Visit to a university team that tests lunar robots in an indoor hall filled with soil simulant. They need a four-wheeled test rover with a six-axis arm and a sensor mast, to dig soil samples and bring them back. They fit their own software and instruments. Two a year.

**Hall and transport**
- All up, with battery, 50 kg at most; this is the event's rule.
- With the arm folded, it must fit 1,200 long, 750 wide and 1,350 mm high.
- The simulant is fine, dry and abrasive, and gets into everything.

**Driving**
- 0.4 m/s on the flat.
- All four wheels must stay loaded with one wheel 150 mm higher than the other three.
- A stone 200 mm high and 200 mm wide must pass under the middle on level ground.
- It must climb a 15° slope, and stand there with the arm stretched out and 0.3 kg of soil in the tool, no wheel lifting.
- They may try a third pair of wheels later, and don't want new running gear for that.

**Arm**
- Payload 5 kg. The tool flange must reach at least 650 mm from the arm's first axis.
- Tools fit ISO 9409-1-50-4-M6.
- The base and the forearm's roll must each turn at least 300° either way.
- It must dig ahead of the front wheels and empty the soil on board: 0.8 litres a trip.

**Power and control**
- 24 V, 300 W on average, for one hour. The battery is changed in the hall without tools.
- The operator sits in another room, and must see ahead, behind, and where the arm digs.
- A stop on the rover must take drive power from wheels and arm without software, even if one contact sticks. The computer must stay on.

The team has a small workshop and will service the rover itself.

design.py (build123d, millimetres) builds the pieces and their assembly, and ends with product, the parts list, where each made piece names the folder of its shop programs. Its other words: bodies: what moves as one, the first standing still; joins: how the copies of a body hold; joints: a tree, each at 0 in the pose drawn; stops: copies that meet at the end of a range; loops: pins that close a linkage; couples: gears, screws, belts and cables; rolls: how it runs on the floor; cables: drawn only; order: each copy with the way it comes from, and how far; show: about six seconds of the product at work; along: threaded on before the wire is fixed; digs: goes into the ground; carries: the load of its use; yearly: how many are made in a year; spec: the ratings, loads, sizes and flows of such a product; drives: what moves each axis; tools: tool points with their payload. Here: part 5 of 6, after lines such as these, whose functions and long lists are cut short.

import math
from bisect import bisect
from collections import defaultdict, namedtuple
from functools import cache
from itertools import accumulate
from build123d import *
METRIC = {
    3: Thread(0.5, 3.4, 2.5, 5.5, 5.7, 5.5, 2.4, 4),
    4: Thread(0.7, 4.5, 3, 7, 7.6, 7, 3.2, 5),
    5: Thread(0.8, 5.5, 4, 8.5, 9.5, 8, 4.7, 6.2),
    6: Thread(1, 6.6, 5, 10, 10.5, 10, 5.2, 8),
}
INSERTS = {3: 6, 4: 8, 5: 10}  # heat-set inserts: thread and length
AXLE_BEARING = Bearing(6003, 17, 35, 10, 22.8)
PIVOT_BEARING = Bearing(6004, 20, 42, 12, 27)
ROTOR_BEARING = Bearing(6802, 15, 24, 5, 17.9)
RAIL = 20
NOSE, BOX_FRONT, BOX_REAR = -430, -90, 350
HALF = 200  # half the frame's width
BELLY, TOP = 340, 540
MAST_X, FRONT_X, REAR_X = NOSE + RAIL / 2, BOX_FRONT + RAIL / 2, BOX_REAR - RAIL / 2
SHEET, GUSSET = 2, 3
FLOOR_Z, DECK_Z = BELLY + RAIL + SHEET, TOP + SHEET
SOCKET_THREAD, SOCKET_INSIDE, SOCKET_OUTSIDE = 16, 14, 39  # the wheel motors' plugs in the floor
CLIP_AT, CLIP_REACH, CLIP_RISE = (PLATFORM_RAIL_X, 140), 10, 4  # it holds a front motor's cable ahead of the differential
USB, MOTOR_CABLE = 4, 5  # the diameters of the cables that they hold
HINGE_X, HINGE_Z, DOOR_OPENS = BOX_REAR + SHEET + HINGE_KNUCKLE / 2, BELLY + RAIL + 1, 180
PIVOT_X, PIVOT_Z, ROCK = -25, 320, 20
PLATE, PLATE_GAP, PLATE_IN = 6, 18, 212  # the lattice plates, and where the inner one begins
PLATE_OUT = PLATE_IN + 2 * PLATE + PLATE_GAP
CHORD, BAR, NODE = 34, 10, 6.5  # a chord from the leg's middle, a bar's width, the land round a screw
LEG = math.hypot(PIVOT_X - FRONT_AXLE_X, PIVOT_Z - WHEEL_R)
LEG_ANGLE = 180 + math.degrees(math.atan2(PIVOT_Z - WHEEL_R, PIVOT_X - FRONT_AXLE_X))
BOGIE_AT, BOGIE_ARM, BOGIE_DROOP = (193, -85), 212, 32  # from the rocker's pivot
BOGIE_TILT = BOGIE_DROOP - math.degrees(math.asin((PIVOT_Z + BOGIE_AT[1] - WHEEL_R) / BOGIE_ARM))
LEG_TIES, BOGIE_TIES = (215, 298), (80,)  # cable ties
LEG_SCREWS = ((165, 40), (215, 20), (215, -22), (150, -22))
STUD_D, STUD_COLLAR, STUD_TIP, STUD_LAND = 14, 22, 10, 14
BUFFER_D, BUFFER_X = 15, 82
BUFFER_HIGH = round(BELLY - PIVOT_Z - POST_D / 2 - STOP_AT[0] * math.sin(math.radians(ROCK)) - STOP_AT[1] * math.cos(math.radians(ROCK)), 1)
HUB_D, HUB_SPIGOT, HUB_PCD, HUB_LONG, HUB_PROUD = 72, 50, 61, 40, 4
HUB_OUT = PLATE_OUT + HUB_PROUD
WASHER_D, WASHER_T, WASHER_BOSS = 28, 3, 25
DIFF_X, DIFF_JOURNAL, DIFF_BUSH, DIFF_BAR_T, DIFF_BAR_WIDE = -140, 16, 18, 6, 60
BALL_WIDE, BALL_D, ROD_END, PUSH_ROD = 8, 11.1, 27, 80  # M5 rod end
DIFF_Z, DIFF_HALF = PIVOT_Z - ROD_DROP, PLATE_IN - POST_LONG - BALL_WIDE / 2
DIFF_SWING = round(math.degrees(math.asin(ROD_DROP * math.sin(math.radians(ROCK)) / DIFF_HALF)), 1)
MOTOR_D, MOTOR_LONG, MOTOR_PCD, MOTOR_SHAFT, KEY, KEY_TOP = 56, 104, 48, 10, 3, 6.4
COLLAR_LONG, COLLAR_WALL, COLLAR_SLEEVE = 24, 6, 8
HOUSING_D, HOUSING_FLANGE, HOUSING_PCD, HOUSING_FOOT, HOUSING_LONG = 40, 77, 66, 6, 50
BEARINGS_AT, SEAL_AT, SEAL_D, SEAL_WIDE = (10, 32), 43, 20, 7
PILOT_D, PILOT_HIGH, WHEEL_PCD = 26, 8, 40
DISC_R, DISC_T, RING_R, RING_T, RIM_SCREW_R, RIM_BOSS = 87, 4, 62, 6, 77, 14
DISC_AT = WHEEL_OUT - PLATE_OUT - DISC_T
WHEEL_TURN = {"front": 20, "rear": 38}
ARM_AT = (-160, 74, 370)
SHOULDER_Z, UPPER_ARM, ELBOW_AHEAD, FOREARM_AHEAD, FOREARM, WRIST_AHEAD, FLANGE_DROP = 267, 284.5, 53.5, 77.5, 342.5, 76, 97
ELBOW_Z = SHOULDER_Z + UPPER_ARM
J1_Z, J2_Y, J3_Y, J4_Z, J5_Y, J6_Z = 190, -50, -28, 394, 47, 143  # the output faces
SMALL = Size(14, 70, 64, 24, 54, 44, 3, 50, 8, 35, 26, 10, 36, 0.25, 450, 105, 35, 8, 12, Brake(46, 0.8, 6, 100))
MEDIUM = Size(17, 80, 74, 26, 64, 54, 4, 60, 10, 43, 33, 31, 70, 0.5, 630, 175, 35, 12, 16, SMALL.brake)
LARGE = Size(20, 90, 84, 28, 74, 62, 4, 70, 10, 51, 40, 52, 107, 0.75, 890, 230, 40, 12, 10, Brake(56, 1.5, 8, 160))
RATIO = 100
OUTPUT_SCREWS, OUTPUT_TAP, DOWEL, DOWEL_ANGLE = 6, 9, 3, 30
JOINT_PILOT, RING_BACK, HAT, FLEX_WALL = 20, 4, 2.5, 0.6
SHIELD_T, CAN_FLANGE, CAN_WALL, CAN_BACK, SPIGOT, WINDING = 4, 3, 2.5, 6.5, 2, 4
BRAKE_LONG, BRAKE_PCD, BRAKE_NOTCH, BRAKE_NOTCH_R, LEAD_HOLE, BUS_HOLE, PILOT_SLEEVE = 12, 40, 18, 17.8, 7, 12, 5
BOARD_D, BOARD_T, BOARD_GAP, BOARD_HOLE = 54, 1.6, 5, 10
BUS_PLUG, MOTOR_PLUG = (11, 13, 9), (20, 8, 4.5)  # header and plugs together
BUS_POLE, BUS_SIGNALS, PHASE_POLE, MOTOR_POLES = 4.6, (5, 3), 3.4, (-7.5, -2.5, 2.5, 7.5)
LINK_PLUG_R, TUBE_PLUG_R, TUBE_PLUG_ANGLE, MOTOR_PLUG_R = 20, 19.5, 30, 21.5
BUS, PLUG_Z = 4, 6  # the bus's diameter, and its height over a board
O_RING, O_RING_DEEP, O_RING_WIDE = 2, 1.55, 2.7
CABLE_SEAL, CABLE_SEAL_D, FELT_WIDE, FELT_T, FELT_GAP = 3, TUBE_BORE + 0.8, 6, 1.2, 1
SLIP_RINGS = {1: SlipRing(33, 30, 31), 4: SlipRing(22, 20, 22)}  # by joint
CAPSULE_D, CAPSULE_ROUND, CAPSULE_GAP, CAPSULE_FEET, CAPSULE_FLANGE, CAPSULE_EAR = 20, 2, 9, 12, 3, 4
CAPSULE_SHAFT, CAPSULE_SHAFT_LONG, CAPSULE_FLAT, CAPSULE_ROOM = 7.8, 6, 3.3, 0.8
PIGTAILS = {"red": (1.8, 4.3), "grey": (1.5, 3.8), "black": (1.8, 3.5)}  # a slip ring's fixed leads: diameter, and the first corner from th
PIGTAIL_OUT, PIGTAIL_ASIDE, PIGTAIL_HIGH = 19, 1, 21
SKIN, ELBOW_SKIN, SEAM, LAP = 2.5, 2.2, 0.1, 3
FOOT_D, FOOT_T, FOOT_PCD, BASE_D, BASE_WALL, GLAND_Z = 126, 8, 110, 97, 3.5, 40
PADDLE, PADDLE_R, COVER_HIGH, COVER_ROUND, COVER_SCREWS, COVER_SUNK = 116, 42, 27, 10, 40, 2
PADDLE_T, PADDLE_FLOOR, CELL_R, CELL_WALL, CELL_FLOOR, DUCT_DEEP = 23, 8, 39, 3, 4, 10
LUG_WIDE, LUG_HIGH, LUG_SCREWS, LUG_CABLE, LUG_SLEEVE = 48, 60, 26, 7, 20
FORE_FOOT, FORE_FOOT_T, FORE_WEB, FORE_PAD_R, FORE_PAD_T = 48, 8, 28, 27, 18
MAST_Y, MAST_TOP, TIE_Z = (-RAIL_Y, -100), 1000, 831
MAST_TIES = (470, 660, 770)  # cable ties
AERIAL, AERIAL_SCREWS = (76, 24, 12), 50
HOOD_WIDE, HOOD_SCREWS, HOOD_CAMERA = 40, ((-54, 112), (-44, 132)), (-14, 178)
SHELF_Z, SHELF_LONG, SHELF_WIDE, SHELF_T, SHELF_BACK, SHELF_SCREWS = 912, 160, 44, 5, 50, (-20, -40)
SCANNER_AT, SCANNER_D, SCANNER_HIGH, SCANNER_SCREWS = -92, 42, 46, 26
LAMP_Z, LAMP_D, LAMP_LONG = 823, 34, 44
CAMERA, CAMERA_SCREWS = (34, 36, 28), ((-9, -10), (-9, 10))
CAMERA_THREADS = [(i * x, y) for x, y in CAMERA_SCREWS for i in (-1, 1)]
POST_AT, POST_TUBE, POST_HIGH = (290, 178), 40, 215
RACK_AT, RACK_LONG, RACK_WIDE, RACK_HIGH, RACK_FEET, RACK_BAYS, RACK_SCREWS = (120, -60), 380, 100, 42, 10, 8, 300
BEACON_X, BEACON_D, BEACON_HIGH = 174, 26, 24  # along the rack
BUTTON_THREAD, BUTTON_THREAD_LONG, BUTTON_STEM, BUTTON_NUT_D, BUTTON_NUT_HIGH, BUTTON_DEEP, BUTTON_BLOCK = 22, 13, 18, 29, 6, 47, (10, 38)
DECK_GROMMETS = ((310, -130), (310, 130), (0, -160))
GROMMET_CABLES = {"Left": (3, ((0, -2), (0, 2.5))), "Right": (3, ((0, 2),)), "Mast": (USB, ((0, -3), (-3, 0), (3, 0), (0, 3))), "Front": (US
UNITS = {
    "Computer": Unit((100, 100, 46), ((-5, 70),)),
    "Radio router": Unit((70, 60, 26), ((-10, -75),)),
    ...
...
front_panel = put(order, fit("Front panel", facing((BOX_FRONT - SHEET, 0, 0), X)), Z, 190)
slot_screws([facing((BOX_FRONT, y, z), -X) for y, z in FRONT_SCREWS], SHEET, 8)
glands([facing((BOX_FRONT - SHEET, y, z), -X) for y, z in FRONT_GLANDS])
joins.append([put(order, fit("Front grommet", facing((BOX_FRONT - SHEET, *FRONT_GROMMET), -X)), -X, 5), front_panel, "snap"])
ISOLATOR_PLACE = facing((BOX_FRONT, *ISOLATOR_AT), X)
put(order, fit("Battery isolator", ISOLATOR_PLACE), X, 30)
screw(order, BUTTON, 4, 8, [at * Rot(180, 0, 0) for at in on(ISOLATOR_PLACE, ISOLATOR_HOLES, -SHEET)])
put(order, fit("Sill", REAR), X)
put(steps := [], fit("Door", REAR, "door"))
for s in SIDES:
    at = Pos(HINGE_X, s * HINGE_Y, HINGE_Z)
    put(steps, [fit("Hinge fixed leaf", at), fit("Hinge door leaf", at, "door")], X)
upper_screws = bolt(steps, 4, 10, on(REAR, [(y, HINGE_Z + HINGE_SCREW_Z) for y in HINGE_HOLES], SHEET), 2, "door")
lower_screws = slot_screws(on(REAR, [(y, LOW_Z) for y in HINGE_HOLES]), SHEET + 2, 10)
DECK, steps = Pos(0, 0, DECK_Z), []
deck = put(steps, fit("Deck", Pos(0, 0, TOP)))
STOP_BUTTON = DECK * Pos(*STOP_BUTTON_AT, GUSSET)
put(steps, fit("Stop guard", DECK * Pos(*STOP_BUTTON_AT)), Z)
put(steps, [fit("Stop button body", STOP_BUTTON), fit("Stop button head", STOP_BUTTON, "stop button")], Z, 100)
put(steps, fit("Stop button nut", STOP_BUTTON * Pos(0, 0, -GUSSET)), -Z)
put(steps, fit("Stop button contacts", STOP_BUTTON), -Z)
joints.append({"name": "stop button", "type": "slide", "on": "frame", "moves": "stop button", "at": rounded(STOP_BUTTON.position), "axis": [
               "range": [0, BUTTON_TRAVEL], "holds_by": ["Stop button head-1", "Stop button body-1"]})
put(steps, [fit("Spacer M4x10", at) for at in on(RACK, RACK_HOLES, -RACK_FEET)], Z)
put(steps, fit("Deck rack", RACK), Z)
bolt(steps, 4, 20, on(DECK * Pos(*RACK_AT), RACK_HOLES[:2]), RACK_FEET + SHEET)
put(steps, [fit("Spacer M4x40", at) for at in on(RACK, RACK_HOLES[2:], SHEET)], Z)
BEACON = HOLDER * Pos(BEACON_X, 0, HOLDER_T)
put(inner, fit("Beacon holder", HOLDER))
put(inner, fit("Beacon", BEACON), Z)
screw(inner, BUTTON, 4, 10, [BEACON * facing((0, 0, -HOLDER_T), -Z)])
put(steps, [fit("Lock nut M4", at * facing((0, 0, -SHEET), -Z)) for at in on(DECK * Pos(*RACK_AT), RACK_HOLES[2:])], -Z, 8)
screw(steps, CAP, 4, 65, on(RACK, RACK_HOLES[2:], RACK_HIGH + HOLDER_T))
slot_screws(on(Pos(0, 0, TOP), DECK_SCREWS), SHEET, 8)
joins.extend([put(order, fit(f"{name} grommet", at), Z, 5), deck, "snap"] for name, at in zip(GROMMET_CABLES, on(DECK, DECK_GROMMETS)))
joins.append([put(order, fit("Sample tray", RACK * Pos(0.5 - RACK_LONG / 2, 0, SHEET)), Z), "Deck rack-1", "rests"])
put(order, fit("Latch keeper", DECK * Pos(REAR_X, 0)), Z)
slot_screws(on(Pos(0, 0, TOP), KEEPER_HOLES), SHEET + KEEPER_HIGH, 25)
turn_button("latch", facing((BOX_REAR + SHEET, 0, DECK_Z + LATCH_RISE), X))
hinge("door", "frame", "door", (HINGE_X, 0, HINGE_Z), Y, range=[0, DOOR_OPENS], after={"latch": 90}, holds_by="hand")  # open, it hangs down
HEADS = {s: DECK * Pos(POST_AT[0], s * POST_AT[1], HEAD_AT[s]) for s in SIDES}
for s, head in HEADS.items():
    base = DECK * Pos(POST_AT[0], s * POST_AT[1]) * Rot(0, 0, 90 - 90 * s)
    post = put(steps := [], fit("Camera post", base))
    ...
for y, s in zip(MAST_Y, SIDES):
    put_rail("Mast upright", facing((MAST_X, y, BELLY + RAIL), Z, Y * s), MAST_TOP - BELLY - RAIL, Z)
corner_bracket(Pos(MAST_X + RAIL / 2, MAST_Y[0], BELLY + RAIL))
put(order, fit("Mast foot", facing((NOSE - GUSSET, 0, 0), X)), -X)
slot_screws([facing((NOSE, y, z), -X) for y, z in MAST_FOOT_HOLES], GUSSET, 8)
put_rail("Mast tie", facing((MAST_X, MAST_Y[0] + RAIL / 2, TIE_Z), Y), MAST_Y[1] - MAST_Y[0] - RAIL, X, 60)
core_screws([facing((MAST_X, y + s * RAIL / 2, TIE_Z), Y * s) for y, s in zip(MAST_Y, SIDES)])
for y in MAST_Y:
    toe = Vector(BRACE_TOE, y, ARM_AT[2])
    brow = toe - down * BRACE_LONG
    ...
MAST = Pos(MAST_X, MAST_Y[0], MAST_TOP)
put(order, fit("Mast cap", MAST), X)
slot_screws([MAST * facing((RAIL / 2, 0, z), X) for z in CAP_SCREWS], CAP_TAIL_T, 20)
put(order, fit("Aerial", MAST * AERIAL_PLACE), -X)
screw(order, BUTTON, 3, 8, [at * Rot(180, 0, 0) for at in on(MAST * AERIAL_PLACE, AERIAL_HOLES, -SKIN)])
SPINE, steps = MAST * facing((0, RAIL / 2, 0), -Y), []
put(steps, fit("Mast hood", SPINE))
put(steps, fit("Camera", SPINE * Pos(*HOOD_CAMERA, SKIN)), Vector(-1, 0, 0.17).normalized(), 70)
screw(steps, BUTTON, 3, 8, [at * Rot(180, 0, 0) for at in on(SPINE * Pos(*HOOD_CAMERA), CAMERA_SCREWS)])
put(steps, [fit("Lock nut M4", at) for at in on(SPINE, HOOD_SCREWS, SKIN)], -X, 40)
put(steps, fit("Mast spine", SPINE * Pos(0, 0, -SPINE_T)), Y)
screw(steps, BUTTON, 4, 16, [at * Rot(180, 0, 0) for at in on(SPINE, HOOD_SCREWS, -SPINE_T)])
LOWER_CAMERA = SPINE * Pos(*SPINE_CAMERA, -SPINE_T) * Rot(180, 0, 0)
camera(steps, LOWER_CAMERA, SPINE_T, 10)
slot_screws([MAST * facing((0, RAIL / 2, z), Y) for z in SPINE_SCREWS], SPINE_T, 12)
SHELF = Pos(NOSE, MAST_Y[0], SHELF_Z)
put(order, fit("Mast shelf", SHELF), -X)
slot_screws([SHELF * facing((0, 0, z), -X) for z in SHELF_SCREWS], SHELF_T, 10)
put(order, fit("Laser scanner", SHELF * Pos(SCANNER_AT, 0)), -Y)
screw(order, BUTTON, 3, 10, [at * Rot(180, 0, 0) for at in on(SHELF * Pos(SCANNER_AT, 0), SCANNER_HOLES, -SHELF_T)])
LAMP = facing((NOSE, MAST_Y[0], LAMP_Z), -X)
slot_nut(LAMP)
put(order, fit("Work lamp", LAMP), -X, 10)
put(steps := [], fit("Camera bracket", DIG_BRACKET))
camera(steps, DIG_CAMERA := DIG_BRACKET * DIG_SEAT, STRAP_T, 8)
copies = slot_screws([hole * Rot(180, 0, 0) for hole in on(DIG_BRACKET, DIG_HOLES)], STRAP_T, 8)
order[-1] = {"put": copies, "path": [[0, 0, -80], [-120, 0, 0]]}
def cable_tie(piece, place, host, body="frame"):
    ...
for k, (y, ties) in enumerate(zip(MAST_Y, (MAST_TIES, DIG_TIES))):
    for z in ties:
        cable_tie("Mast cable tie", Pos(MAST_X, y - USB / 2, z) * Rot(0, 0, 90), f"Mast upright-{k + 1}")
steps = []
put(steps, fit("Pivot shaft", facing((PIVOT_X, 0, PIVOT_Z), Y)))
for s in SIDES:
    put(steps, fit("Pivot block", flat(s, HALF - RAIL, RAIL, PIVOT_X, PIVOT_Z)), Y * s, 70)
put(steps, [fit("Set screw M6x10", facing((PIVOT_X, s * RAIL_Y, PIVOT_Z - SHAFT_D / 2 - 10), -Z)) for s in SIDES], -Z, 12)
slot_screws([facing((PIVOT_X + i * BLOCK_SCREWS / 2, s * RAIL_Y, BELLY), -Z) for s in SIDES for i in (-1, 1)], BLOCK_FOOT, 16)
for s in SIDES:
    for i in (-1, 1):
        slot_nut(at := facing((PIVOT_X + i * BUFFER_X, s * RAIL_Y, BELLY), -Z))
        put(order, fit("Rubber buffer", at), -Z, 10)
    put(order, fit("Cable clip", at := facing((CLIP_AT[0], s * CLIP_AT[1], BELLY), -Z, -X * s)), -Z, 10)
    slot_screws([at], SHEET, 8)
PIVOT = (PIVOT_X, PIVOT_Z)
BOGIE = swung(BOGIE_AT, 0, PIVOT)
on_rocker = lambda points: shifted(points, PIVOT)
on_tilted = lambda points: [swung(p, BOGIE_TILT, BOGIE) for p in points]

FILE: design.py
STATIONS = {
    "front": (on_rocker([on_leg(LEG, 0)])[0], LEG_ANGLE),
    "middle": (on_tilted([on_bogie(BOGIE_ARM, 0, -1)])[0], BOGIE_TILT + BOGIE_DROOP),
    "rear": (on_tilted([on_bogie(BOGIE_ARM, 0, 1)])[0], BOGIE_TILT - BOGIE_DROOP),
}
CHORD_WIDE, CHORD_MIDDLE = NODE + BAR / 2, CHORD + (NODE - BAR / 2) / 2  # the upper chords, along which the motors' cables run
leg_chord = lambda u: on_rocker([on_leg(u, CHORD_MIDDLE)])[0]
bogie_chord = lambda u: on_tilted([on_bogie(u, CHORD_MIDDLE, 1)])[0]
wheels, stops = [], [{"joint": "door", "at": DOOR_OPENS, "between": [upper_screws[0], lower_screws[0]]}]


def wheel_drive(s, end, rocker):
    """Gear motor, axle unit and wheel at one station."""
    (x, z), angle = STATIONS[end]
    wheel, out = f"{end} {SIDES[s]} wheel", Y * s
    base, spin = outward(s, PLATE_OUT, x, z, angle), outward(s, PLATE_OUT, x, z, WHEEL_TURN[end])
    motor, shaft = fit("Gear motor", base * Pos(0, 0, -PLATE), rocker), fit("Gear motor shaft", spin * Pos(0, 0, -PLATE), wheel)
    put(order, [motor, shaft], -out, 90)
    screw(order, CAP, 4, 12, on(base, MOTOR_HOLES), rocker)

    steps = []
    housing = put(steps, fit("Drive housing", base, rocker))
    rings = [bearing(steps, AXLE_BEARING, base * Pos(0, 0, BEARINGS_AT[0]), rocker, wheel, housing, -out)]
    put(steps, fit("Axle spacer", base * Pos(0, 0, BEARINGS_AT[0] + AXLE_BEARING.width), wheel), out)
    rings += [bearing(steps, AXLE_BEARING, base * Pos(0, 0, BEARINGS_AT[1]), rocker, wheel, housing, out)]
    seal = put(steps, fit("Shaft seal", base * facing((0, 0, SEAL_AT + SEAL_WIDE), -Z), rocker), out)
    axle = put(steps, fit("Axle", spin, wheel), out)
    clip = put(steps, fit("Circlip", spin * Pos(0, 0, BEARINGS_AT[0]), wheel), -out, 20)
    plug = put(steps, fit("Axle plug", spin * Pos(0, 0, DISC_AT + PILOT_HIGH), wheel), out, 12)
    joins.extend([[seal, housing, "press"], [clip, axle, "snap"], [plug, axle, "press"], *[[ring, axle, "press"] for ring in rings]])
    put_group(order, wheel + " axle", steps, out, 40)
    screw(order, CAP, 4, 12, on(base, HOUSING_HOLES, HOUSING_FOOT), rocker)

    steps = []
    tyre = put(steps, fit("Tyre", spin, wheel))
    put(steps, fit("Wheel ring", spin * Pos(0, 0, RING_AT), wheel), -out)
    put(steps, fit("Wheel disc", spin * Pos(0, 0, DISC_AT), wheel), out)
    put(steps, [fit("Large washer M5", at, wheel) for at in on(spin, RIM_HOLES[1::3], DISC_AT + DISC_T)], out)
    screw(steps, CAP, 5, 80, [spin * Pos(*p, DISC_AT + DISC_T + 1.5 * (k % 3 == 1)) for k, p in enumerate(RIM_HOLES)], wheel)
    put_group(order, wheel, steps, out, 100)
    screw(order, BUTTON, 4, 10, on(spin, WHEEL_HOLES, DISC_AT + DISC_T), wheel)
    hinge(wheel, rocker, wheel, base.position, -Y)
    drives.append({"joint": wheel, "by": [motor, shaft], "rated": 10, "peak": 25, "speed": 240, "brake": True})
    wheels.append([wheel, tyre])

# With the middle wheels off, each bogie is bolted fast to its rocker's leg, and so belongs to the rocker's body.
for s, side in SIDES.items():
    rocker, out, steps = f"{side} rocker", Y * s, []
    spots = lambda points, far=PLATE_OUT: [outward(s, far, x, z) for x, z in points]
    inward = lambda points, far: [outward(s, far, x, z) * Rot(180, 0, 0) for x, z in points]
    bolts = {end: [swung(p, angle, centre) for p in COLLAR_HOLES] for end, (centre, angle) in STATIONS.items()}
    idle = outward(s, PLATE_OUT, *STATIONS["middle"][0], STATIONS["middle"][1])
    put(steps, fit("Rocker outer plate", flat(s, PLATE_OUT - PLATE, PLATE, *PIVOT), rocker))
    put(steps, fit("Rocker leg", flat(s, PLATE_IN + PLATE, PLATE_GAP, *PIVOT), rocker), -out)
    put(steps, fit("Bogie outer plate", flat(s, PLATE_OUT - PLATE, PLATE, *BOGIE, BOGIE_TILT), rocker), out)
    hub = put(steps, fit("Rocker hub", outward(s, PLATE_OUT, *PIVOT), rocker), -out)
    put(steps, fit("Idle hub", idle, rocker), -out)
    screw(steps, BUTTON, 4, 12, on(idle, MOTOR_HOLES), rocker)
    spaced = on_rocker(ROCKER_SPACERS) + on_tilted(BOGIE_SPACERS) + sum(bolts.values(), [])
    for m, points in ((5, spaced), (6, on_rocker(ROCKER_POSTS)), (STUD_D, on_rocker([STUD_AT]))):
        put(steps, [fit(f"Spacer M{m}x{PLATE_GAP}", at, rocker) for at in spots(points, PLATE_IN + PLATE)], -out)
    leg = put(steps, fit("Rocker inner plate", flat(s, PLATE_IN, PLATE, *PIVOT), rocker), -out)
    bogie = put(steps, fit("Bogie inner plate", flat(s, PLATE_IN, PLATE, *BOGIE, BOGIE_TILT), rocker), -out)
    put(steps, fit("Bogie pin", outward(s, PLATE_IN + 0.1, *BOGIE), rocker), out)
    put(steps, fit("Rod stud", inward(on_rocker([STUD_AT]), PLATE_IN)[0], rocker), -out)
    put(steps, fit("Large washer M6", at := spots(on_rocker([STUD_AT]))[0], rocker), out)
    screw(steps, BUTTON, 6, 12, [at * Pos(0, 0, 1.6)], rocker)
    screw(steps, BUTTON, 5, 30, spots(on_rocker([*ROCKER_SPACERS, *LEG_SCREWS, *HUB_HOLES]) + on_tilted(BOGIE_SPACERS + LOCK_HOLES)), rocker)
    for at in spots([BOGIE]) + inward([BOGIE], PLATE_IN):
        put(steps, fit("Pivot washer", at, rocker), axis_of(at))
        screw(steps, BUTTON, 6, 12, [at * Pos(0, 0, WASHER_T)], rocker)
    posts = put(steps, [fit("Rocker post", at, rocker) for at in inward(on_rocker(ROCKER_POSTS), PLATE_IN)], -out)
    screw(steps, BUTTON, 6, 40, spots(on_rocker(ROCKER_POSTS)), rocker)
    for end in WHEEL_TURN:
        put(steps, fit("Motor collar", outward(s, PLATE_IN - COLLAR_LONG, *STATIONS[end][0], STATIONS[end][1]), rocker), -out)
        put(steps, [fit(f"Spacer M5x{COLLAR_LONG}", at, rocker) for at in inward(bolts[end], PLATE_IN)], -out)
        put(steps, [fit("Washer M5", at, rocker) for at in inward(bolts[end], PLATE_IN - COLLAR_LONG)], -out, 10)
        screw(steps, CAP, 5, 55, inward(bolts[end], PLATE_IN - COLLAR_LONG - 1), rocker)
    screw(steps, BUTTON, 5, 30, inward(bolts["middle"], PLATE_IN), rocker)
    bearing(steps, PIVOT_BEARING, outward(s, HUB_OUT - HUB_LONG, *PIVOT), rocker, "frame", hub, -out)
    put(steps, fit("Pivot spacer", outward(s, HUB_OUT - HUB_LONG + PIVOT_BEARING.width, *PIVOT)), out)
    bearing(steps, PIVOT_BEARING, outward(s, HUB_OUT - PIVOT_BEARING.width, *PIVOT), rocker, "frame", hub, out)
    put_group(order, rocker, steps, out, 80)
    put(order, fit("Pivot washer", outward(s, HUB_OUT, *PIVOT)), out)
    screw(order, BUTTON, 6, 12, [outward(s, HUB_OUT + WASHER_T, *PIVOT)])
    hinge(rocker, "frame", rocker, (PIVOT_X, 0, PIVOT_Z), Y, range=[-ROCK, ROCK], holds_by="load")  # the ground and the differential set it
    stops += [{"joint": rocker, "at": way * ROCK, "between": [post, f"Rubber buffer-{s + 2 + k}"]} for k, (way, post) in enumerate(zip((1, -1), posts))]
    for end in WHEEL_TURN:
        wheel_drive(s, end, rocker)
    for host, chord, ties in ((leg, leg_chord, LEG_TIES), (bogie, bogie_chord, BOGIE_TIES)):
        for u in ties:
            at, ahead = (Vector(x, s * (PLATE_IN + (PLATE - MOTOR_CABLE) / 2), z) for x, z in (chord(u), chord(u + 1)))
            cable_tie("Leg cable tie", facing(at, ahead - at, -out), host, rocker)

# ---- Differential: as one rocker rises, the other falls
DIFF, steps, loops = Pos(DIFF_X, 0, DIFF_Z), [], []
post = facing((DIFF_X, 0, BELLY + RAIL), -Z)
put(order, fit("Differential post", post), -Z)
screw(order, CAP, 5, 16, on(post, DIFF_HOLES, 8))
bars = [fit("Differential bar", DIFF * Pos(0, 0, z), "differential") for z in (-BALL_WIDE / 2 - DIFF_BAR_T, BALL_WIDE / 2)]
put(steps, bars[0])
for s, side in SIDES.items():
    rod, inner = f"{side} rod", []
    ahead, behind = DIFF * Pos(0, s * DIFF_HALF), facing((PIVOT_X, s * DIFF_HALF, DIFF_Z), Y * s, -X)
    put(inner, fit("Push rod", facing(((DIFF_X + PIVOT_X + PUSH_ROD) / 2, s * DIFF_HALF, DIFF_Z), X), rod))
    for at, way, carrier in ((ahead, -X, "differential"), (behind, X, f"{side} rocker")):
        put(inner, fit("Thin nut M5", at * facing((ROD_END, 0, 0), X), rod), way, 20)
        put(inner, [fit("Rod end", at, rod), fit("Rod end ball", at, carrier)], way, 20)
    put_group(steps, rod, inner, Z, 20)
    joints.append({"name": rod, "type": "ball", "on": "differential", "moves": rod, "at": rounded(ahead.position), "axis": [0, 0, 1], "range": {"tilt": [-3, 3], "lean": [-3, 3], "turn": [-10, 10]}})
    loops.append({"between": [rod, f"{side} rocker"], "type": "ball", "at": rounded(behind.position), "axis": [0, 1, 0]})
put(steps, bars[1], Z)
for way, bar in zip((-1, 1), bars):
    joins.append([put(steps, fit("Flanged bush", DIFF * facing((0, 0, way * (DIFF_STACK - 1)), Z * way), "differential"), Z * way, 10), bar, "press"])
put(steps, [fit("Lock nut M5", DIFF * facing((0, s * DIFF_HALF, 1 - DIFF_STACK), -Z), "differential") for s in SIDES], -Z, 10)
screw(steps, CAP, 5, 30, [DIFF * Pos(0, s * DIFF_HALF, DIFF_STACK - 1) for s in SIDES], "differential")
put_group(order, "differential", steps, -Z, 40)
put(order, fit("Pivot washer", DIFF * facing((0, 0, -DIFF_STACK), -Z)), -Z)
screw(order, BUTTON, 6, 12, [DIFF * facing((0, 0, -DIFF_STACK - WASHER_T), -Z)])
for s, side in SIDES.items():
    screw(order, CAP, 5, 16, [facing((PIVOT_X, s * (DIFF_HALF - BALL_WIDE / 2), DIFF_Z), -Y * s)], f"{side} rocker")
hinge("differential", "frame", "differential", DIFF.position, Z, range=[-DIFF_SWING, DIFF_SWING], holds_by="load")


def settled(steps):
    """The order, with each rail and its slot nuts as a group."""
    out = []
    for step in steps:
        if isinstance(step, dict):
            out.append(step)
        elif len(step[1]) > 1:
            put_group(out, *step)
        else:
            put(out, step[0], *step[2:])
    return out


# ================================================================ Cables
# Supply: the battery (25.2 V, 20 Ah, with its own 30 A fuse) feeds the power board through the isolator; the contactor hangs on the board, between its two rails.
#   Control rail, 24 V, 5 A fuse, always on: computer (1.3 A), beacon, work lamp, and the two channels of the stop (0.2 A).
#   Channel 1: the stop button's first contact and a self-holding relay feed the contactor's coil, and nothing that leaves the body. The computer's watchdog drops the relay on a radio stop or a lost link.
#   Channel 2: the button's second contact and a second relay, which follows the first, feed the precharge, the coil's low-side switch and, through a diode and a resettable fuse, the run line.
#     The run line goes to every joint's board, where it switches the gate drivers' 7 V and the brake's coil without software. On the power board it switches a transistor a side,
#     which feeds the wheel driver's hardware enable input and the plus of both wheels' brake coils from the drive rail; the driver itself switches only the coils' minus.
#     Either channel alone opens the contactor, and a run line that is shorted to 24 V feeds neither. The computer reads both channels, the run line and the drive rail,
#     and so finds a stuck contact, a shorted line or a welded contactor. Releasing the button starts nothing: the operator resets the relay by radio.
#   Controller: a processor with a tilt sensor and a locked program on the power board, in the RS-485 line between computer and arm. It passes on only moves within the limits
#     of load, reach and tilt, and lets the wheels' two transistors switch on only with the arm folded.
#   5 V rail, 2 A, from the power board's converter: radio router, with a coaxial cable to its aerial on the mast. The five cameras and the scanner take 5 V, 0.3 A each, by USB from the computer.
#   Drive rail, 24 V, 30 A, behind the contactor, which closes once the rail is precharged. Above 31 V a chopper puts the braking resistor on it (170 W).
#     arm, 25 A fuse and plugs: one bus (24 V, RS-485 and the run line) from board to board through the hollow joints. Moves are planned to 1 m/s at the tool and 20 A on the bus,
#       with the wheels at rest. Each joint's board feeds its motor (20 A peak) and its brake (0.35 A at most) by their leads, reads the motor's code disc
#       and the output's magnet, and keeps the joint's count of turns in its FRAM; without power the brake holds the joint, so that the count stays true.
#       The bus leaves J1's board through a 30 A slip ring, and J4's through a 20 A one, which feeds only J5 and J6.
#     wheels, 15 A fuse a side: a dual driver (2 x 10 A, CAN from the computer); one cable, plugged under the floor, to each gear motor, its brake and its encoder.
BEND = 3.1  # a bend's radius, in diameters
cables = []


def cable(d, colour, *way):
    """It runs from corner to corner, with round bends. A body's name fastens the corners after it to that body."""
    body, corners = "frame", []
    for item in way:
        if isinstance(item, str):
            body = item
        else:
            corners.append((body, Vector(item)))
    runs = [(b - a).normalized() for (_, a), (_, b) in zip(corners, corners[1:])]
    through = [(*corners[0], runs[0])]
    for (body, corner), before, after in zip(corners[1:], runs, runs[1:]):
        reach = BEND * d * math.tan(math.radians(before.get_angle(after) / 2))
        through += [(body, corner - before * reach, before), (body, corner + after * reach, after)] if reach > 0.1 else [(body, corner, after)]
    through.append((*corners[-1], runs[-1]))
    cables.append({"d": d, "finish": colour + " rubber", "through": [[body, rounded(at), rounded(run)] for body, at, run in through]})


def spot(place, x, y, z):
    return (place * Pos(x, y, z)).position


def arch(d, colour, a, b, rise):
    """From the top of one part to the top of another."""
    a, b = Vector(a), Vector(b)
    top = max(a.Z, b.Z) + rise
    cable(d, colour, a, (a.X, a.Y, top), (b.X, b.Y, top), b)


def socket(name):
    at, size = (POWER_PLUGS[name], POWER_PLUG) if name in POWER_PLUGS else (SIGNAL_PLUGS[name], SIGNAL_PLUG)
    return spot(POWER, *at, BOARD_T + size[2])


def port(name, x, y, k=0):
    return spot(FLOOR * Pos(*UNITS[name].at[k]), x, y, UNITS[name].size[2])


def above(point, z):
    return (point.X, point.Y, z)


# ---- In the body
POLES = {s: spot(PLUG, 0, -s * 4, POWER_PLUG[2]) for s in SIDES}
for k, end in enumerate((POLES[1], socket("battery") - X * 5)):
    stud = spot(ISOLATOR_PLACE, 0, -14 * k, ISOLATOR[2])
    cable(5, "red", stud, stud + X * 30, above(end, stud.Z), end)
arch(5, "black", POLES[-1], socket("battery") + X * 2, 18)
arch(5, "red", port("Contactor", -8, -14), socket("contactor") - X * 5, 28)
arch(5, "red", port("Contactor", -8, -2), socket("contactor") + X * 2, 20)
arch(3, "black", port("Contactor", -8, 12), socket("coil"), 12)
arch(4, "black", socket("computer"), port("Computer", 30, -40), 16)
arch(3, "grey", socket("data"), port("Computer", 15, -40), 24)
arch(3, "black", socket("router"), port("Radio router", 25, 18), 16)
arch(3, "yellow", socket("control"), port("Computer", 40, -26), 30)
arch(4, "white", socket("resistor"), port("Braking resistor", 0, -15), 46)
arch(4, "blue", port("Radio router", -20, 18), port("Computer", -30, -40), 16)
for k, (s, side) in enumerate(SIDES.items()):
    arch(5, "black", socket(f"{side} wheels"), port("Wheel driver", 0, -s * 14, k), 20)
    arch(3, "grey", port("Wheel driver", 16, -s * 14, k), port("Computer", 40, s * 12), 40)
contacts = spot(STOP_BUTTON, 5, 14, -BUTTON_DEEP)
cable(3, "yellow", contacts, above(contacts, 470), above(socket("stop button"), 470), socket("stop button"))

# ---- Through the arm
# In J1 and J4 it is the slip ring's turning lead, and goes round with the tube, untwisted. A split rubber seal grips it at these two tubes' mouths and at each dust cap.
# In J2, J3 and J5 it turns in a felt wiper at the tube's mouth, so that the whole run through the link takes the twist. It is laid untwisted at the middle of the joint's range.


def from_link(n, free):
    """Into a board's outer plug."""
    return [spot(BOARDS[n] * LINK_PLUG, 0, BUS_PLUG[1] / 2 + y, PLUG_Z) for y in (free, 0)]


def through_tube(n, held):
    """From a board's inner plug to the axis of the joint's tube, just behind the board."""
    mouth = spot(BOARDS[n] * TUBE_PLUG, 0, BUS_PLUG[1] / 2, PLUG_Z)
    return [held, mouth, spot(BOARDS[n], 0, 0, BOARD_T + PLUG_Z)]


def from_slip_ring(n):
    """From the end of a slip ring's shaft, which turns with the joint's output."""
    return [LINKS[n], spot(BOARDS[n], 0, 0, BOARD_T + CAPSULE_GAP - CAPSULE_SHAFT_LONG)]


def arm(x, y, z):
    return spot(ARM, x, y, z)


PADDLE_Y, COLUMN_CABLE_Y = J2_Y - PADDLE_T + DUCT_DEEP / 2, from_link(3, 0)[0].Y - ARM_AT[1]
y, z = FRONT_GLANDS[0]
service_loop = [arm(*p) for p in ((0, 24, GLAND_Z), (30, 6, 26), (20, -28, 14), (-22, -28, 14), (-30, 14, 22), (0, 6, 56))]  # it lets the first joint's cap come out through the hand hole
cable(BUS, "black", socket("arm"), above(socket("arm"), z), (BOX_FRONT + 50, y, z), (BOX_FRONT - 36, y, z), (ARM_AT[0] + 22, y + 25, z - 15), spot(ARM * GLAND, 0, 0, 62), spot(ARM * GLAND, 0, 0, 22),
      *service_loop, above(from_link(1, 16.3)[0], ARM_AT[2] + 66), *from_link(1, 16.3))
cable(BUS, "black", *from_slip_ring(1), arm(0, 0, J1_Z + 24), *from_link(2, 25))
cable(BUS, "black", *through_tube(2, "shoulder"), "upper arm", arm(0, PADDLE_Y, SHOULDER_Z), arm(0, PADDLE_Y, SHOULDER_Z + PADDLE), arm(0, COLUMN_CABLE_Y, SHOULDER_Z + PADDLE), *from_link(3, 45))
cable(BUS, "black", *through_tube(3, "upper arm"), "elbow", arm(-ELBOW_AHEAD, PADDLE_Y, ELBOW_Z), *from_link(4, 41.5))
cable(BUS, "black", *from_slip_ring(4), *[spot(FORE, *p) for p in ((0, 0, 0), (0, -2, -20), (-19, 4, -36), (-20, 36, -56), (-18, 69, -96), (-18, 70, -140), (0, 72, FORE_DROP))],
      "wrist", *through_tube(5, "wrist")[:0:-1])
cable(BUS, "black", "wrist", *from_link(5, 14.5)[::-1], *from_link(6, 12.4))
for n in SLIP_RINGS:
    # A slip ring's fixed leads loop from the board's inner plug to its side: plus, the three signal cores together, and minus.
    mouth, pole = BUS_PLUG[1] / 2, BUS_PLUG[0] / 4
    for (colour, (d, corner)), (x, z) in zip(PIGTAILS.items(), ((-pole, pole), (0, PLUG_Z + 0.5), (pole, pole))):
        y, outlet = TUBE_PLUG_R + x - PIGTAIL_ASIDE, math.sqrt(CAPSULE_D**2 / 4 - (x - PIGTAIL_ASIDE) ** 2)
        way = ((x, mouth, z), (x, mouth + corner, z), (-PIGTAIL_OUT, y, PLUG_Z), (-PIGTAIL_OUT, y, PIGTAIL_HIGH), (-outlet, y, PIGTAIL_HIGH))
        cable(d, colour, LINKS[n - 1], *[spot(BOARDS[n] * TUBE_PLUG, *p) for p in way])
for n, (size, *_) in AXES.items():
    # The motor's three cores and the brake's lead run in the brake's notch, so that the joint passes into its seat with them plugged in.
    held, back, lead = LINKS[n if n == 5 else n - 1], back_z(size), lead_at(size)[1]
    plug, top = -MOTOR_PLUG_R - MOTOR_PLUG[1] / 4, board_z(size) + MOTOR_PLUG[2]
    for k, pole in enumerate(MOTOR_POLES):
        x, core = -pole, 1.6 * (1 - k)
        start = [(core, lead, stack_z(size)[0] - WINDING), (core, lead, back - 2.5), (x, plug, back - 10)] if k < 3 else [(x, -BRAKE_NOTCH_R, back - 6), (x, plug, back - 6)]
        cable(1.5, "orange" if k < 3 else "blue", held, *[spot(CASES[n], *p) for p in (*start, (x, plug, top))])

# ---- To the wheels, along the inner plates
for k, (s, side) in enumerate(SIDES.items()):
    at = lambda point, y: (point[0], s * y, point[1])
    beside, tail = PLATE_IN - MOTOR_CABLE / 2, PLATE_OUT - PLATE - MOTOR_LONG + 14
    front = [at(on_rocker([on_leg(LEG - u, 0)])[0], tail) for u in (MOTOR_D / 2, 55)] + [at(leg_chord(u), beside) for u in (LEG - 78, LEG_TIES[0] - 18)]
    rear = [at(on_tilted([on_bogie(BOGIE_ARM - u, 0, 1)])[0], tail) for u in (MOTOR_D / 2, 55)] + [at(bogie_chord(u), beside) for u in (BOGIE_ARM - 90, BOGIE_TIES[0] - 25)]
    # Each hangs in a loop that is 60 longer than the rocker's full swing asks.
    clip_y, clip_z = s * (CLIP_AT[1] + CLIP_REACH), BELLY - CLIP_RISE
    loops_to = (
        ((-195, s * 207, 261), (-205, clip_y, 235), (-285, clip_y, 265), (-285, clip_y, clip_z), (-150, clip_y, clip_z), (-110, s * 160, 295), (FLOOR_SOCKETS[k][0], s * 160, 295)),
        ((200, s * 190, 255), (135, s * 160, 205), (70, s * 160, 205), (FLOOR_SOCKETS[k + 2][0], s * 160, 250)),
    )
    for i, (run, (x, y), loop) in enumerate(zip((front, rear), FLOOR_SOCKETS[k::2], loops_to)):
        driver = port("Wheel driver", -14, s * (16 - 14 * i), k)
        cable(MOTOR_CABLE, "black", f"{side} rocker", *run, "frame", *loop, (x, y, BELLY + RAIL - SOCKET_OUTSIDE))
        cable(MOTOR_CABLE, "black", (x, y, BELLY + RAIL + SOCKET_INSIDE), (x, y, 425 - 15 * i), above(driver, 425 - 15 * i), driver)

# ---- To the posts and the beacon
UNDER_DECK = TOP - 45
for k, s in enumerate(SIDES):
    (x, y), usb, post = DECK_GROMMETS[k], port("Computer", 20 + 12 * k, 35), DECK * Pos(POST_AT[0], s * POST_AT[1])
    back = [spot(HEADS[s] * HEAD_CAMERA, 0, CAMERA[1] / 2 + u, CAMERA[2] / 2) for u in (0, 24)] + [spot(HEADS[s], 36, 26, 48)]
    down = ((26, -20, 215), (0, -29, 175), (2, -25, 110), (22, -19, 60), (38, 4, 32)) if s < 0 else ((36, 4, 180), (34, 6, 130), (42, 6, 85), (36, -12, 35))
    cable(3, "black", *back, *[spot(post, *p) for p in down], (x, y + 2 * s, DECK_Z + 16), (x, y + 2 * s, UNDER_DECK), above(usb, UNDER_DECK), usb)
x, y = DECK_GROMMETS[0]
cable(3, "black", *[spot(BEACON, *p) for p in ((BEACON_D / 2, 0, 8), (36, 0, 8), (34, -36, -14))], (x, y + 2.5, DECK_Z + 20), (x, y + 2.5, UNDER_DECK - 8), above(socket("beacon"), UNDER_DECK - 8), socket("beacon"))

# ---- To the mast: three USB cables and the aerial's, over the deck's edge and along the frame, and the lamp's lead between the braces
SENSORS = (
    [spot(LOWER_CAMERA, 0, y, 14) for y in (CAMERA[1] / 2, 42)] + [spot(SPINE, *p) for p in ((-26, -30, -20), (-26, -42, 28), (-7.5, -66, 26))],
    [spot(SPINE * Pos(*HOOD_CAMERA, SKIN), *p) for p in ((0, -CAMERA[1] / 2, 14), (0, -40, 14), (-40, -50, 14), (-70, -66, 14), (-66, -104, 36), (14, -190, 36))],
    [spot(SHELF * Pos(SCANNER_AT, 0), *p) for p in ((SCANNER_D / 2, 0, 8), (55, 0, 8), (102, -36, 8))],
    [spot(MAST * AERIAL_PLACE, *p) for p in ((-20, 0, AERIAL[2]), (-20, 0, 48), (-32, -40, 50), (-72, -36, 14))],
)
PORTS = [*(port("Computer", -16 + 12 * k, 35) for k in range(3)), port("Radio router", -25, -15)]
for k, (sensor, end) in enumerate(zip(SENSORS, PORTS)):
    x, y = shifted(GROMMET_CABLES["Mast"][1], DECK_GROMMETS[2])[k]
    upright, beside, wall, low = MAST_X + 5 * k - 7.5, -HALF - 6, -HALF - 12, ARM_AT[2] + 12 + 5 * k
    down = [(upright, beside, SHELF_Z - 40), (upright, beside, TIE_Z - 20), (upright, -HALF - USB / 2, TIE_Z - 45), (upright, -HALF - USB / 2, MAST_TIES[0] - 15), (upright, beside, low)]
    cable(USB, "black", *sensor, *down, (BOX_FRONT - 40, beside, low), (BOX_FRONT - 15, wall, low), (-20 - 16 * k, wall, low + 12), (-40 - 12 * k, wall, DECK_Z + 20 + 5 * k),
          (-8, -HALF - 2, DECK_Z + 24 + 6 * k), (x, y, DECK_Z + 20 + 6 * k), (x, y, UNDER_DECK - 15 + 5 * k), above(end, UNDER_DECK - 15 + 5 * k), end)
(y, z), end = FRONT_GROMMET, port("Computer", -38, 20)  # the dig camera's lead runs down the second upright
cable(USB, "grey", *[spot(DIG_CAMERA, 0, u, 14) for u in (CAMERA[1] / 2, 36)], (NOSE - 22, y, 765), (MAST_X, y, 745), (MAST_X, y, z), (BOX_FRONT + 28, y, z), above(end, z), end)
y, z = FRONT_GLANDS[1]
cable(3.5, "orange", *[spot(LAMP, *p) for p in ((-LAMP_D / 2, 0, 12), (-36, 0, 12))], *[(MAST_X + x, -HALF - 14, z) for x, z in ((12, 800), (-4, 740), (16, 690), (-6, 650))],
      (MAST_X + 26, -HALF - 8, 615), (MAST_X + 40, y, 600), (BOX_FRONT - 110, y, z), (BOX_FRONT + 50, y, z), above(socket("lamp"), z), socket("lamp"))


# ================================================================ Pieces
MADE = {
    "Side rail": ("aluminium 6063-T6", "#1a1a1c anodised"),
    "Top rail": ("aluminium 6063-T6", "#1a1a1c anodised"),
    "Cross rail": ("aluminium 6063-T6", "#1a1a1c anodised"),
    "Pillar": ("aluminium 6063-T6", "#1a1a1c anodised"),
    "Mast upright": ("aluminium 6063-T6", "#b9bbbf anodised"),
    "Mast tie": ("aluminium 6063-T6", "#b9bbbf anodised"),
    "Mast brace": ("aluminium 6063-T6", "#1a1a1c anodised"),
    "Brace foot strap": ("mild steel S235", "black paint"),
    "Brace head strap": ("mild steel S235", "black paint"),
    "Gusset": ("aluminium 6061-T6", "#1a1a1c anodised"),

    "Mast foot": ("aluminium 6061-T6", "#1a1a1c anodised"),
    "Arm platform": ("aluminium 6061-T6", "#1a1a1c anodised"),
    "Hand hole lid": ("aluminium 5052-H32", "aluminium"),
    "Camera bracket": ("aluminium 5052-H32", "aluminium"),
    "Mast spine": ("aluminium 6061-T6", "#1a1a1c anodised"),
    "Rocker leg": ("aluminium 6061-T6", "#1a1a1c anodised"),
    "Rocker hub": ("aluminium 6061-T6", "#1a1a1c anodised"),
    "Pivot block": ("aluminium 6061-T6", "#1a1a1c anodised"),
    "Rocker post": ("aluminium 6061-T6", "#1a1a1c anodised"),
    "Differential post": ("aluminium 6061-T6", "#1a1a1c anodised"),
    "Differential bar": ("aluminium 6061-T6", "#1a1a1c anodised"),
    "Drive housing": ("aluminium 6061-T6", "#1a1a1c anodised"),
    "Side panel": ("aluminium 5052-H32", "white paint"),
    "Front panel": ("aluminium 5052-H32", "white paint"),
    "Door": ("aluminium 5052-H32", "white paint"),
    "Sill": ("aluminium 5052-H32", "white paint"),
    "Floor": ("aluminium 5052-H32", "aluminium"),
    "Deck": ("aluminium 5052-H32", "aluminium"),
    "Deck rack": ("aluminium 5052-H32", "aluminium"),
    "Latch keeper": ("aluminium 6061-T6", "aluminium"),
    "Turn button": ("aluminium 6061-T6", "aluminium"),
    "Pivot washer": ("aluminium 6061-T6", "aluminium"),
    "Idle hub": ("aluminium 6061-T6", "aluminium"),
    "Rocker outer plate": ("aluminium 6061-T6", "#1a1a1c anodised"),
    "Rocker inner plate": ("aluminium 6061-T6", "#1a1a1c anodised"),
    "Bogie outer plate": ("aluminium 6061-T6", "#1a1a1c anodised"),
    "Bogie inner plate": ("aluminium 6061-T6", "#1a1a1c anodised"),
    "Bogie pin": ("steel C45", "blackened steel"),
    "Pivot shaft": ("steel C45", "blackened steel"),
    "Axle": ("steel C45", "blackened steel"),
    "Rod stud": ("steel C45", "blackened steel"),
    "Pivot spacer": ("aluminium 6061-T6", "aluminium"),
    "Axle spacer": ("aluminium 6061-T6", "aluminium"),
    "Wheel disc": ("aluminium 6061-T6", "dark grey anodised aluminium"),
    "Wheel ring": ("aluminium 6061-T6", "dark grey anodised aluminium"),
    "Tyre": ("PA12", "#9c2a26 plastic"),
    "Motor collar": ("PA12", "#9c2a26 plastic"),
    "Beacon holder": ("PA12", "#9c2a26 plastic"),
    "Mast cap": ("PA12", "grey plastic"),
    "Mast hood": ("PA12", "grey plastic"),
    "Post head": ("PA12", "grey plastic"),
    "Mast shelf": ("PA12", "black plastic"),
    "Stop guard": ("PA12", "black plastic"),
    "Scoop": ("PA12", "black plastic"),
    "Sample tray": ("PA12", "black plastic"),
    "Battery cradle left": ("PA12", "black plastic"),
    "Post foot left": ("aluminium 6061-T6", "aluminium"),
    "Battery cradle right": ("PA12", "black plastic"),
    "Post foot right": ("aluminium 6061-T6", "aluminium"),
    "Camera post": ("PA12", "#e6dfb4 plastic"),
    "Arm base": ("aluminium 6061-T6", "white paint"),
    "Upper arm plate": ("aluminium 6061-T6", "white paint"),
    "Elbow plate": ("aluminium 6061-T6", "white paint"),
    "Paddle lid": ("aluminium 6061-T6", "aluminium"),
    "Beam lid": ("aluminium 6061-T6", "aluminium"),
    "Shoulder band": ("aluminium 6061-T6", "aluminium"),
    "Elbow band": ("aluminium 6061-T6", "aluminium"),
    "Shoulder bracket": ("aluminium 6061-T6", "aluminium"),
    "Cross tube": ("aluminium 6061-T6", "aluminium"),
    "Upper arm beam": ("aluminium 6061-T6", "aluminium"),
    "Elbow bracket": ("aluminium 6061-T6", "aluminium"),
    "Forearm beam": ("aluminium 6061-T6", "aluminium"),
    "Wrist bracket": ("aluminium 6061-T6", "aluminium"),
    "Joint ring": ("aluminium 6061-T6", "aluminium"),
    "Tool flange": ("aluminium 6061-T6", "aluminium"),
    "Paddle cover": ("PA12", "white plastic"),
    "Elbow shell": ("PA12", "white plastic"),
    "Shoulder shell front": ("PA12", "white plastic"),
    "Shoulder shell rear": ("PA12", "white plastic"),
    "Upper arm shell front": ("PA12", "white plastic"),
    "Upper arm shell rear": ("PA12", "white plastic"),
    "Forearm shell front": ("PA12", "white plastic"),
    "Forearm shell rear": ("PA12", "white plastic"),
    "Wrist shell lower": ("PA12", "white plastic"),
    "Wrist shell upper": ("PA12", "white plastic"),
    "Joint housing size 14": ("aluminium 6061-T6", "aluminium"),
    "Bearing shield size 14": ("aluminium 6061-T6", "aluminium"),
    "Rotor shaft size 14": ("aluminium 7075-T6", "aluminium"),
    "Cable tube size 14": ("stainless steel 304", "stainless steel"),
    "Dust cap size 14": ("PA12", "black plastic"),
    "Joint housing size 17": ("aluminium 6061-T6", "aluminium"),
    "Bearing shield size 17": ("aluminium 6061-T6", "aluminium"),
    "Rotor shaft size 17": ("aluminium 7075-T6", "aluminium"),
    "Cable tube size 17": ("stainless steel 304", "stainless steel"),
    "Dust cap size 17": ("PA12", "black plastic"),
    "Joint housing size 20": ("aluminium 6061-T6", "aluminium"),
    "Bearing shield size 20": ("aluminium 6061-T6", "aluminium"),
    "Rotor shaft size 20": ("aluminium 7075-T6", "aluminium"),
    "Cable tube size 20": ("stainless steel 304", "stainless steel"),
    "Dust cap size 20": ("PA12", "black plastic"),
    "Tall dust cap size 14": ("PA12", "black plastic"),
    "Tall dust cap size 20": ("PA12", "black plastic"),
    "Slip ring coupling": ("PA12", "black plastic"),
    "Joint driver board": ("FR4", "green"),
    "Power board": ("FR4", "green"),
}


def bought(name, material, finish, grams, **more):
    return {"bought": name, "material": material, "finish": finish, "grams": round(grams, 1), **more}


def threads(m, points, start, end, male=False, pitch=None):
    return [{"male": male, "d": m, "pitch": pitch or METRIC[m].pitch, "from": [x, y, start], "to": [x, y, end]} for x, y in points]


MIDDLE = [(0, 0)]
GEAR_MOTOR = "brushless planetary gear motor 56 mm, 24 V 60 W, 100 to 1, 40 rpm, 10 N m, spring brake, encoder, keyed shaft"
ROD_EYE, DOOR_HINGE = "female rod end M5, right-hand, bore 5", "stainless hinge 30 x 40 x 2, 2 screws a leaf"
PACK = "lithium-ion battery 7S, 25.2 V 20 Ah, with protection board, 30 A fuse, thermistor and keyed plug"
STOP_BUTTON_NAME = "emergency stop button 22 mm, 30 mm head, twist release, 2 NC"
BOUGHT = {
    **{name: {"bought": size, "finish": "blackened steel" if size.startswith(CAP) else "stainless steel"} for name, size in FASTENERS.items()},
    **{f"Bearing {b.code} {ring} ring": {"bought": f"ball bearing {b.code}-2RS, sealed on both faces, greased for life", "material": "bearing steel", "finish": "dark grey steel"}
       for b in (AXLE_BEARING, PIVOT_BEARING, ROTOR_BEARING) for ring in ("outer", "inner")},
    "Washer M6": {"bought": "ISO7089 M6"},
    "Washer M5": {"bought": "ISO7089 M5"},
    **{f"Lock nut M{m}": {"bought": f"ISO10511 M{m}"} for m in (3, 4, 5)},
    **{f"Insert M{m}": {"bought": f"INSERT M{m}x{long}"} for m, long in INSERTS.items()},
    "Gland nut M12": {"bought": "ISO4035 M12x1.5"},
    "Gland nut M16": {"bought": "ISO4035 M16x1.5"},
    "Thin nut M5": {"bought": "ISO4035 M5"},
    "Wave washer M5": {"bought": "DIN137 M5"},
    "Dowel 3x8": {"bought": "ISO2338 3x8"},
    "Dowel 3x18": {"bought": "ISO2338 3x18"},
    "Dowel 5x16": {"bought": "ISO2338 5x16"},
    "Push rod": {"bought": f"ROD M5x{PUSH_ROD}"},
    "Set screw M6x10": {"bought": "ISO4026 M6x10"},
    "Cable gland M12": {"bought": "GLAND M12"},
    "Large washer M5": bought("large washer 5.3 x 20 x 1.5", "mild steel", "dark grey steel", 3.4),
    "Large washer M6": bought("large washer 6.4 x 18 x 1.6", "mild steel", "blackened steel", 2.8),
    "Slot nut M5": bought("T-slot nut for 20 mm profile, slot 6, M5, with spring ball", "mild steel", "zinc steel", 2.4, threads=threads(5, MIDDLE, NUT_TOP, NUT_BOTTOM)),
    "Corner bracket": bought("corner bracket 20 x 20 for profile, die-cast", "aluminium A380", "black paint", 6),
    **{f"Spacer M{m}x{long}": bought(f"aluminium spacer, plain, M{m} x {long}", "aluminium", finish, grams) for m, long, finish, grams in
       ((3, BOARD_GAP, "aluminium", 0.3), (3, POWER_FEET, "aluminium", 0.5), (3, CAPSULE_FEET, "aluminium", 0.7), (4, RACK_FEET, "aluminium", 1), (4, RACK_HIGH - SHEET, "aluminium", 3.9),
        (5, PLATE_GAP, "#1a1a1c anodised", 2.7), (6, PLATE_GAP, "#1a1a1c anodised", 3.9), (STUD_D, PLATE_GAP, "#1a1a1c anodised", 7.6), (5, COLLAR_LONG, "aluminium", 1.8))},
    **{f"Cable sleeve {d}x{long}": bought(f"silicone rubber sleeve {d} x {long}, cut from tube", "silicone", "white rubber", grams) for d, long, grams in
       ((LEAD_HOLE, CAN_BACK, 0.1), (BUS_HOLE, FORE_FOOT_T, 0.4), (BUS_HOLE, LUG_SLEEVE, 0.9), (JOINT_PILOT, PILOT_SLEEVE, 1))},
    **{f"{place} cable tie": bought("cable tie 3.6 x 140, nylon, 180 N", "PA6", "black plastic", 0.6, flexible=True) for place in ("Mast", "Leg")},
    **{f"{name} grommet": bought("push-in rubber membrane grommet for a 16 mm hole, 2 mm panel", "rubber", "black rubber", 1.5, flexible=True) for name in GROMMET_CABLES},
    "Cable clip": bought("P-clip for a 5 mm cable, rubber-lined, 12 wide, M5", "mild steel", "zinc steel", 4),
    "Wheel connector": bought("sealed keyed plug and panel socket M16, 3 x 12 A and 8 signal poles", "nickel-plated brass", "black plastic", 35,
                              threads=threads(SOCKET_THREAD, MIDDLE, -SOCKET_INSIDE, -0.5, True, 1.5)),
    "Tube bush": bought("wrapped plain bush 10 x 12 x 6, PTFE-lined", "steel, bronze and PTFE", "bronze", 1.6),
    "Wave spring": bought("wave spring washer for a 24 mm bearing seat, 23.6 x 20 x 0.3, three waves, 1.9 free, 27 N at 1.2", "spring steel", "blackened steel", 0.3, flexible=True),
    "Bearing shim": bought("shim ring 20 x 23.6 x 0.2", "spring steel", "steel", 0.2),
    "Cable seal": bought("split silicone rubber seal for a 4 mm cable in an 8 mm hole", "silicone", "black rubber", 0.2),
    "Cable wiper": bought("split felt ring for a 4 mm cable in an 8 mm hole", "felt", "dark grey felt", 0.1),
    "Tube plug": bought("silicone rubber plug for an 8 mm hole", "silicone", "black rubber", 0.2),
    "Wave generator seal": bought("rotary shaft seal 18 x 24 x 3, type G, nbr", "rubber", "black rubber", 1.2),
    "Rubber buffer": bought(f"rubber buffer {BUFFER_D} x {round(BUFFER_HIGH)}, M5 stud", "rubber", "black rubber", 6, threads=threads(5, MIDDLE, 0, -5.5, True)),
    "Shoulder screw": bought("shoulder screw 5 x 3.7, M4", "stainless steel", "stainless steel", 3, threads=threads(4, MIDDLE, 0, -7, True)),
    "Hinge fixed leaf": bought(DOOR_HINGE, "stainless steel", "dark grey steel", 12),
    "Hinge door leaf": bought(DOOR_HINGE, "stainless steel", "dark grey steel", 10),
    "Rod end": bought(ROD_EYE, "zinc steel", "zinc steel", 12, threads=[{"male": False, "d": 5, "pitch": 0.8, "from": [ROD_END, 0, 0], "to": [ROD_END - 12, 0, 0]}]),
    "Rod end ball": bought(ROD_EYE, "bearing steel", "chrome", 4),
    "Flanged bush": bought("flanged plain bush 16 x 18 x 7, flange 24, plastic", "PA6", "dark grey plastic", 0.9),
    "Shaft seal": bought("rotary shaft seal 20 x 35 x 7, type AS, nbr", "rubber", "black rubber", 10),
    "Circlip": bought("shaft circlip DIN 471 17 x 1", "spring steel", "blackened steel", 0.8, flexible=True),
    "Axle plug": bought("rubber plug for a 13.5 hole", "rubber", "black rubber", 1.5),
    "Gear motor": bought(GEAR_MOTOR, "steel and aluminium", "grey aluminium", 1120, threads=threads(4, MOTOR_HOLES, 0, -10)),
    "Gear motor shaft": bought(GEAR_MOTOR, "steel C45", "steel", 30),
    "Motor encoder ring": bought("reflective optical code disc 32, 512 lines, on a hub with bore 14", "aluminium", "aluminium", 4),
    "Output encoder ring": bought("encoder ring magnet 22 x 10 x 2, N35SH, magnetised across, one pole pair", "sintered neodymium", "nickel", 4.5),
    "Camera": bought("USB camera 5 V 1.5 W, 110 x 85 degrees, cased, four M3 threads", "aluminium and glass", "grey aluminium", 45, threads=threads(3, CAMERA_THREADS, 0, 6)),
    "Laser scanner": bought("laser scanner 360 degrees, 5 V 1.5 W", "ABS", "black plastic", 60, threads=threads(3, SCANNER_HOLES, 0, 8)),
    "Aerial": bought("cased aerial 2.4 GHz, two M3 threads", "ABS", "grey plastic", 20, threads=threads(3, AERIAL_HOLES, 0, 8)),
    "Work lamp": bought("LED work lamp 24 V 3 W, M5 stud", "aluminium and glass", "dark grey paint", 55, threads=threads(5, MIDDLE, 0, -5.5, True)),
    "Beacon": bought("LED beacon 24 V 1 W, M4 thread", "PC", "#d9c9c4 plastic", 20, threads=threads(4, MIDDLE, 0, 8)),
    "Stop button body": bought(STOP_BUTTON_NAME, "pa6", "black plastic", 14, threads=threads(22, MIDDLE, -13, -0.5, True, 1.5)),
    "Stop button head": bought(STOP_BUTTON_NAME, "pa6", "#8c1c18 plastic", 9),
    "Stop button nut": bought(STOP_BUTTON_NAME, "pa6", "grey plastic", 4, threads=threads(22, MIDDLE, -8, -2, False, 1.5)),
    "Stop button contacts": bought(STOP_BUTTON_NAME, "pa6", "grey plastic", 28),
    "Bus connector": bought("keyed side-entry header with two single plugs 25 A and a 3-pole signal plug", "PA6", "yellow plastic", 3),
    "Motor connector": bought("keyed low side-entry header with three angled single plugs 20 A and an angled 2-pole brake plug", "PA6", "white plastic", 1.5),
    "Power connector": bought("keyed plug and socket, upright, 2 x 30 A and 3 signal poles", "PA6", "yellow plastic", 7),
    "Signal connector": bought("keyed plug and socket, upright, 4 poles, 3 A", "PA6", "white plastic", 1),
    "Battery": bought(PACK, "lithium-ion cells", "blue plastic", 3000),
    "Battery plug": bought(PACK, "PA6", "yellow plastic", 7),
    "Computer": bought("fanless computer 24 V 25 W with inertial unit, watchdog, 6 digital lines, CAN, RS-485, USB and Ethernet", "aluminium", "#1a1a1c anodised", 650),
    "Radio router": bought("radio router 2.4 GHz, 5 V 4 W", "ABS", "white plastic", 90),
    "Wheel driver": bought("dual brushless motor driver 24 V, 2 x 10 A, low-side brake outputs, hardware enable input that cuts the gate drivers, CAN", "aluminium", "blue anodised aluminium", 110),
    "Contactor": bought("DC contactor 50 A, coil 24 V 3 W with diode", "PA6", "black plastic", 140),
    "Braking resistor": bought("braking resistor 5.6 ohm 50 W, aluminium-clad, with thermal fuse", "aluminium", "aluminium", 40),
    "Battery isolator": bought("battery isolator switch 48 V 100 A", "PA6", "red plastic", 90, threads=threads(4, ISOLATOR_HOLES, 0, 8)),
}
for size in (SMALL, MEDIUM, LARGE):
    reducer = f"strain wave reducer, hollow hat unit {size.n}, high-torque series, with crossed roller bearing and seals, {RATIO} to 1, {size.rated} N m"
    motor = f"frameless torque motor {size.stator} x {size.stack}, bore {size.rotor}, {size.motor_nm} N m, 24 V"
    brake = f"spring-applied brake {size.brake.nm} N m, 24 V {size.brake.watts} W, thin type for robot joints, bore 14, {size.brake.d} x {BRAKE_LONG}"
    BOUGHT |= {
        f"Brake body {size.brake.d}": bought(brake, "mild steel", "zinc steel", size.brake.grams),
        f"Brake disc {size.brake.d}": bought(brake, "steel hub with linings", "black", 12),
        f"O-ring {can_d(size)}x{O_RING}": {"bought": f"ORING {can_d(size)}x{O_RING}"},
        f"Felt strip size {size.n}": bought(f"self-adhesive wool felt strip {FELT_WIDE} x {FELT_T}, cut to {round(math.pi * size.od)}", "felt", "dark grey felt", 0.6),
        f"Output bearing size {size.n}": bought(reducer, "bearing steel", "steel", 0.38 * size.reducer_g),
        f"Flexspline size {size.n}": bought(reducer, "alloy steel", "bright steel", 0.11 * size.reducer_g),
        f"Circular spline size {size.n}": bought(reducer, "bearing steel", "grey steel", 0.42 * size.reducer_g, threads=threads(size.m, output_holes(size), 0, -OUTPUT_TAP)),
        f"Wave generator size {size.n}": bought(reducer, "bearing steel", "bright steel", 0.09 * size.reducer_g),
        f"Stator size {size.n}": bought(motor, "laminated steel and copper", "copper", 0.74 * size.motor_g),
        f"Rotor size {size.n}": bought(motor, "steel ring with neodymium magnets", "nickel", 0.26 * size.motor_g),
    }
for capsule in SLIP_RINGS.values():
    slip_ring = f"flanged capsule slip ring {CAPSULE_D} x {capsule.long}, 2 x {capsule.amps} A and 3 signal ways, gold contacts, ball bearings, side outlet"
    BOUGHT |= {
        f"Slip ring body {capsule.amps} A": bought(slip_ring, "aluminium", "aluminium", capsule.grams),
        f"Slip ring shaft {capsule.amps} A": bought(slip_ring, "PBT-GF30", "black plastic", 1),
    }


def placed(name, piece):
    return [place * piece for place in places[name]]
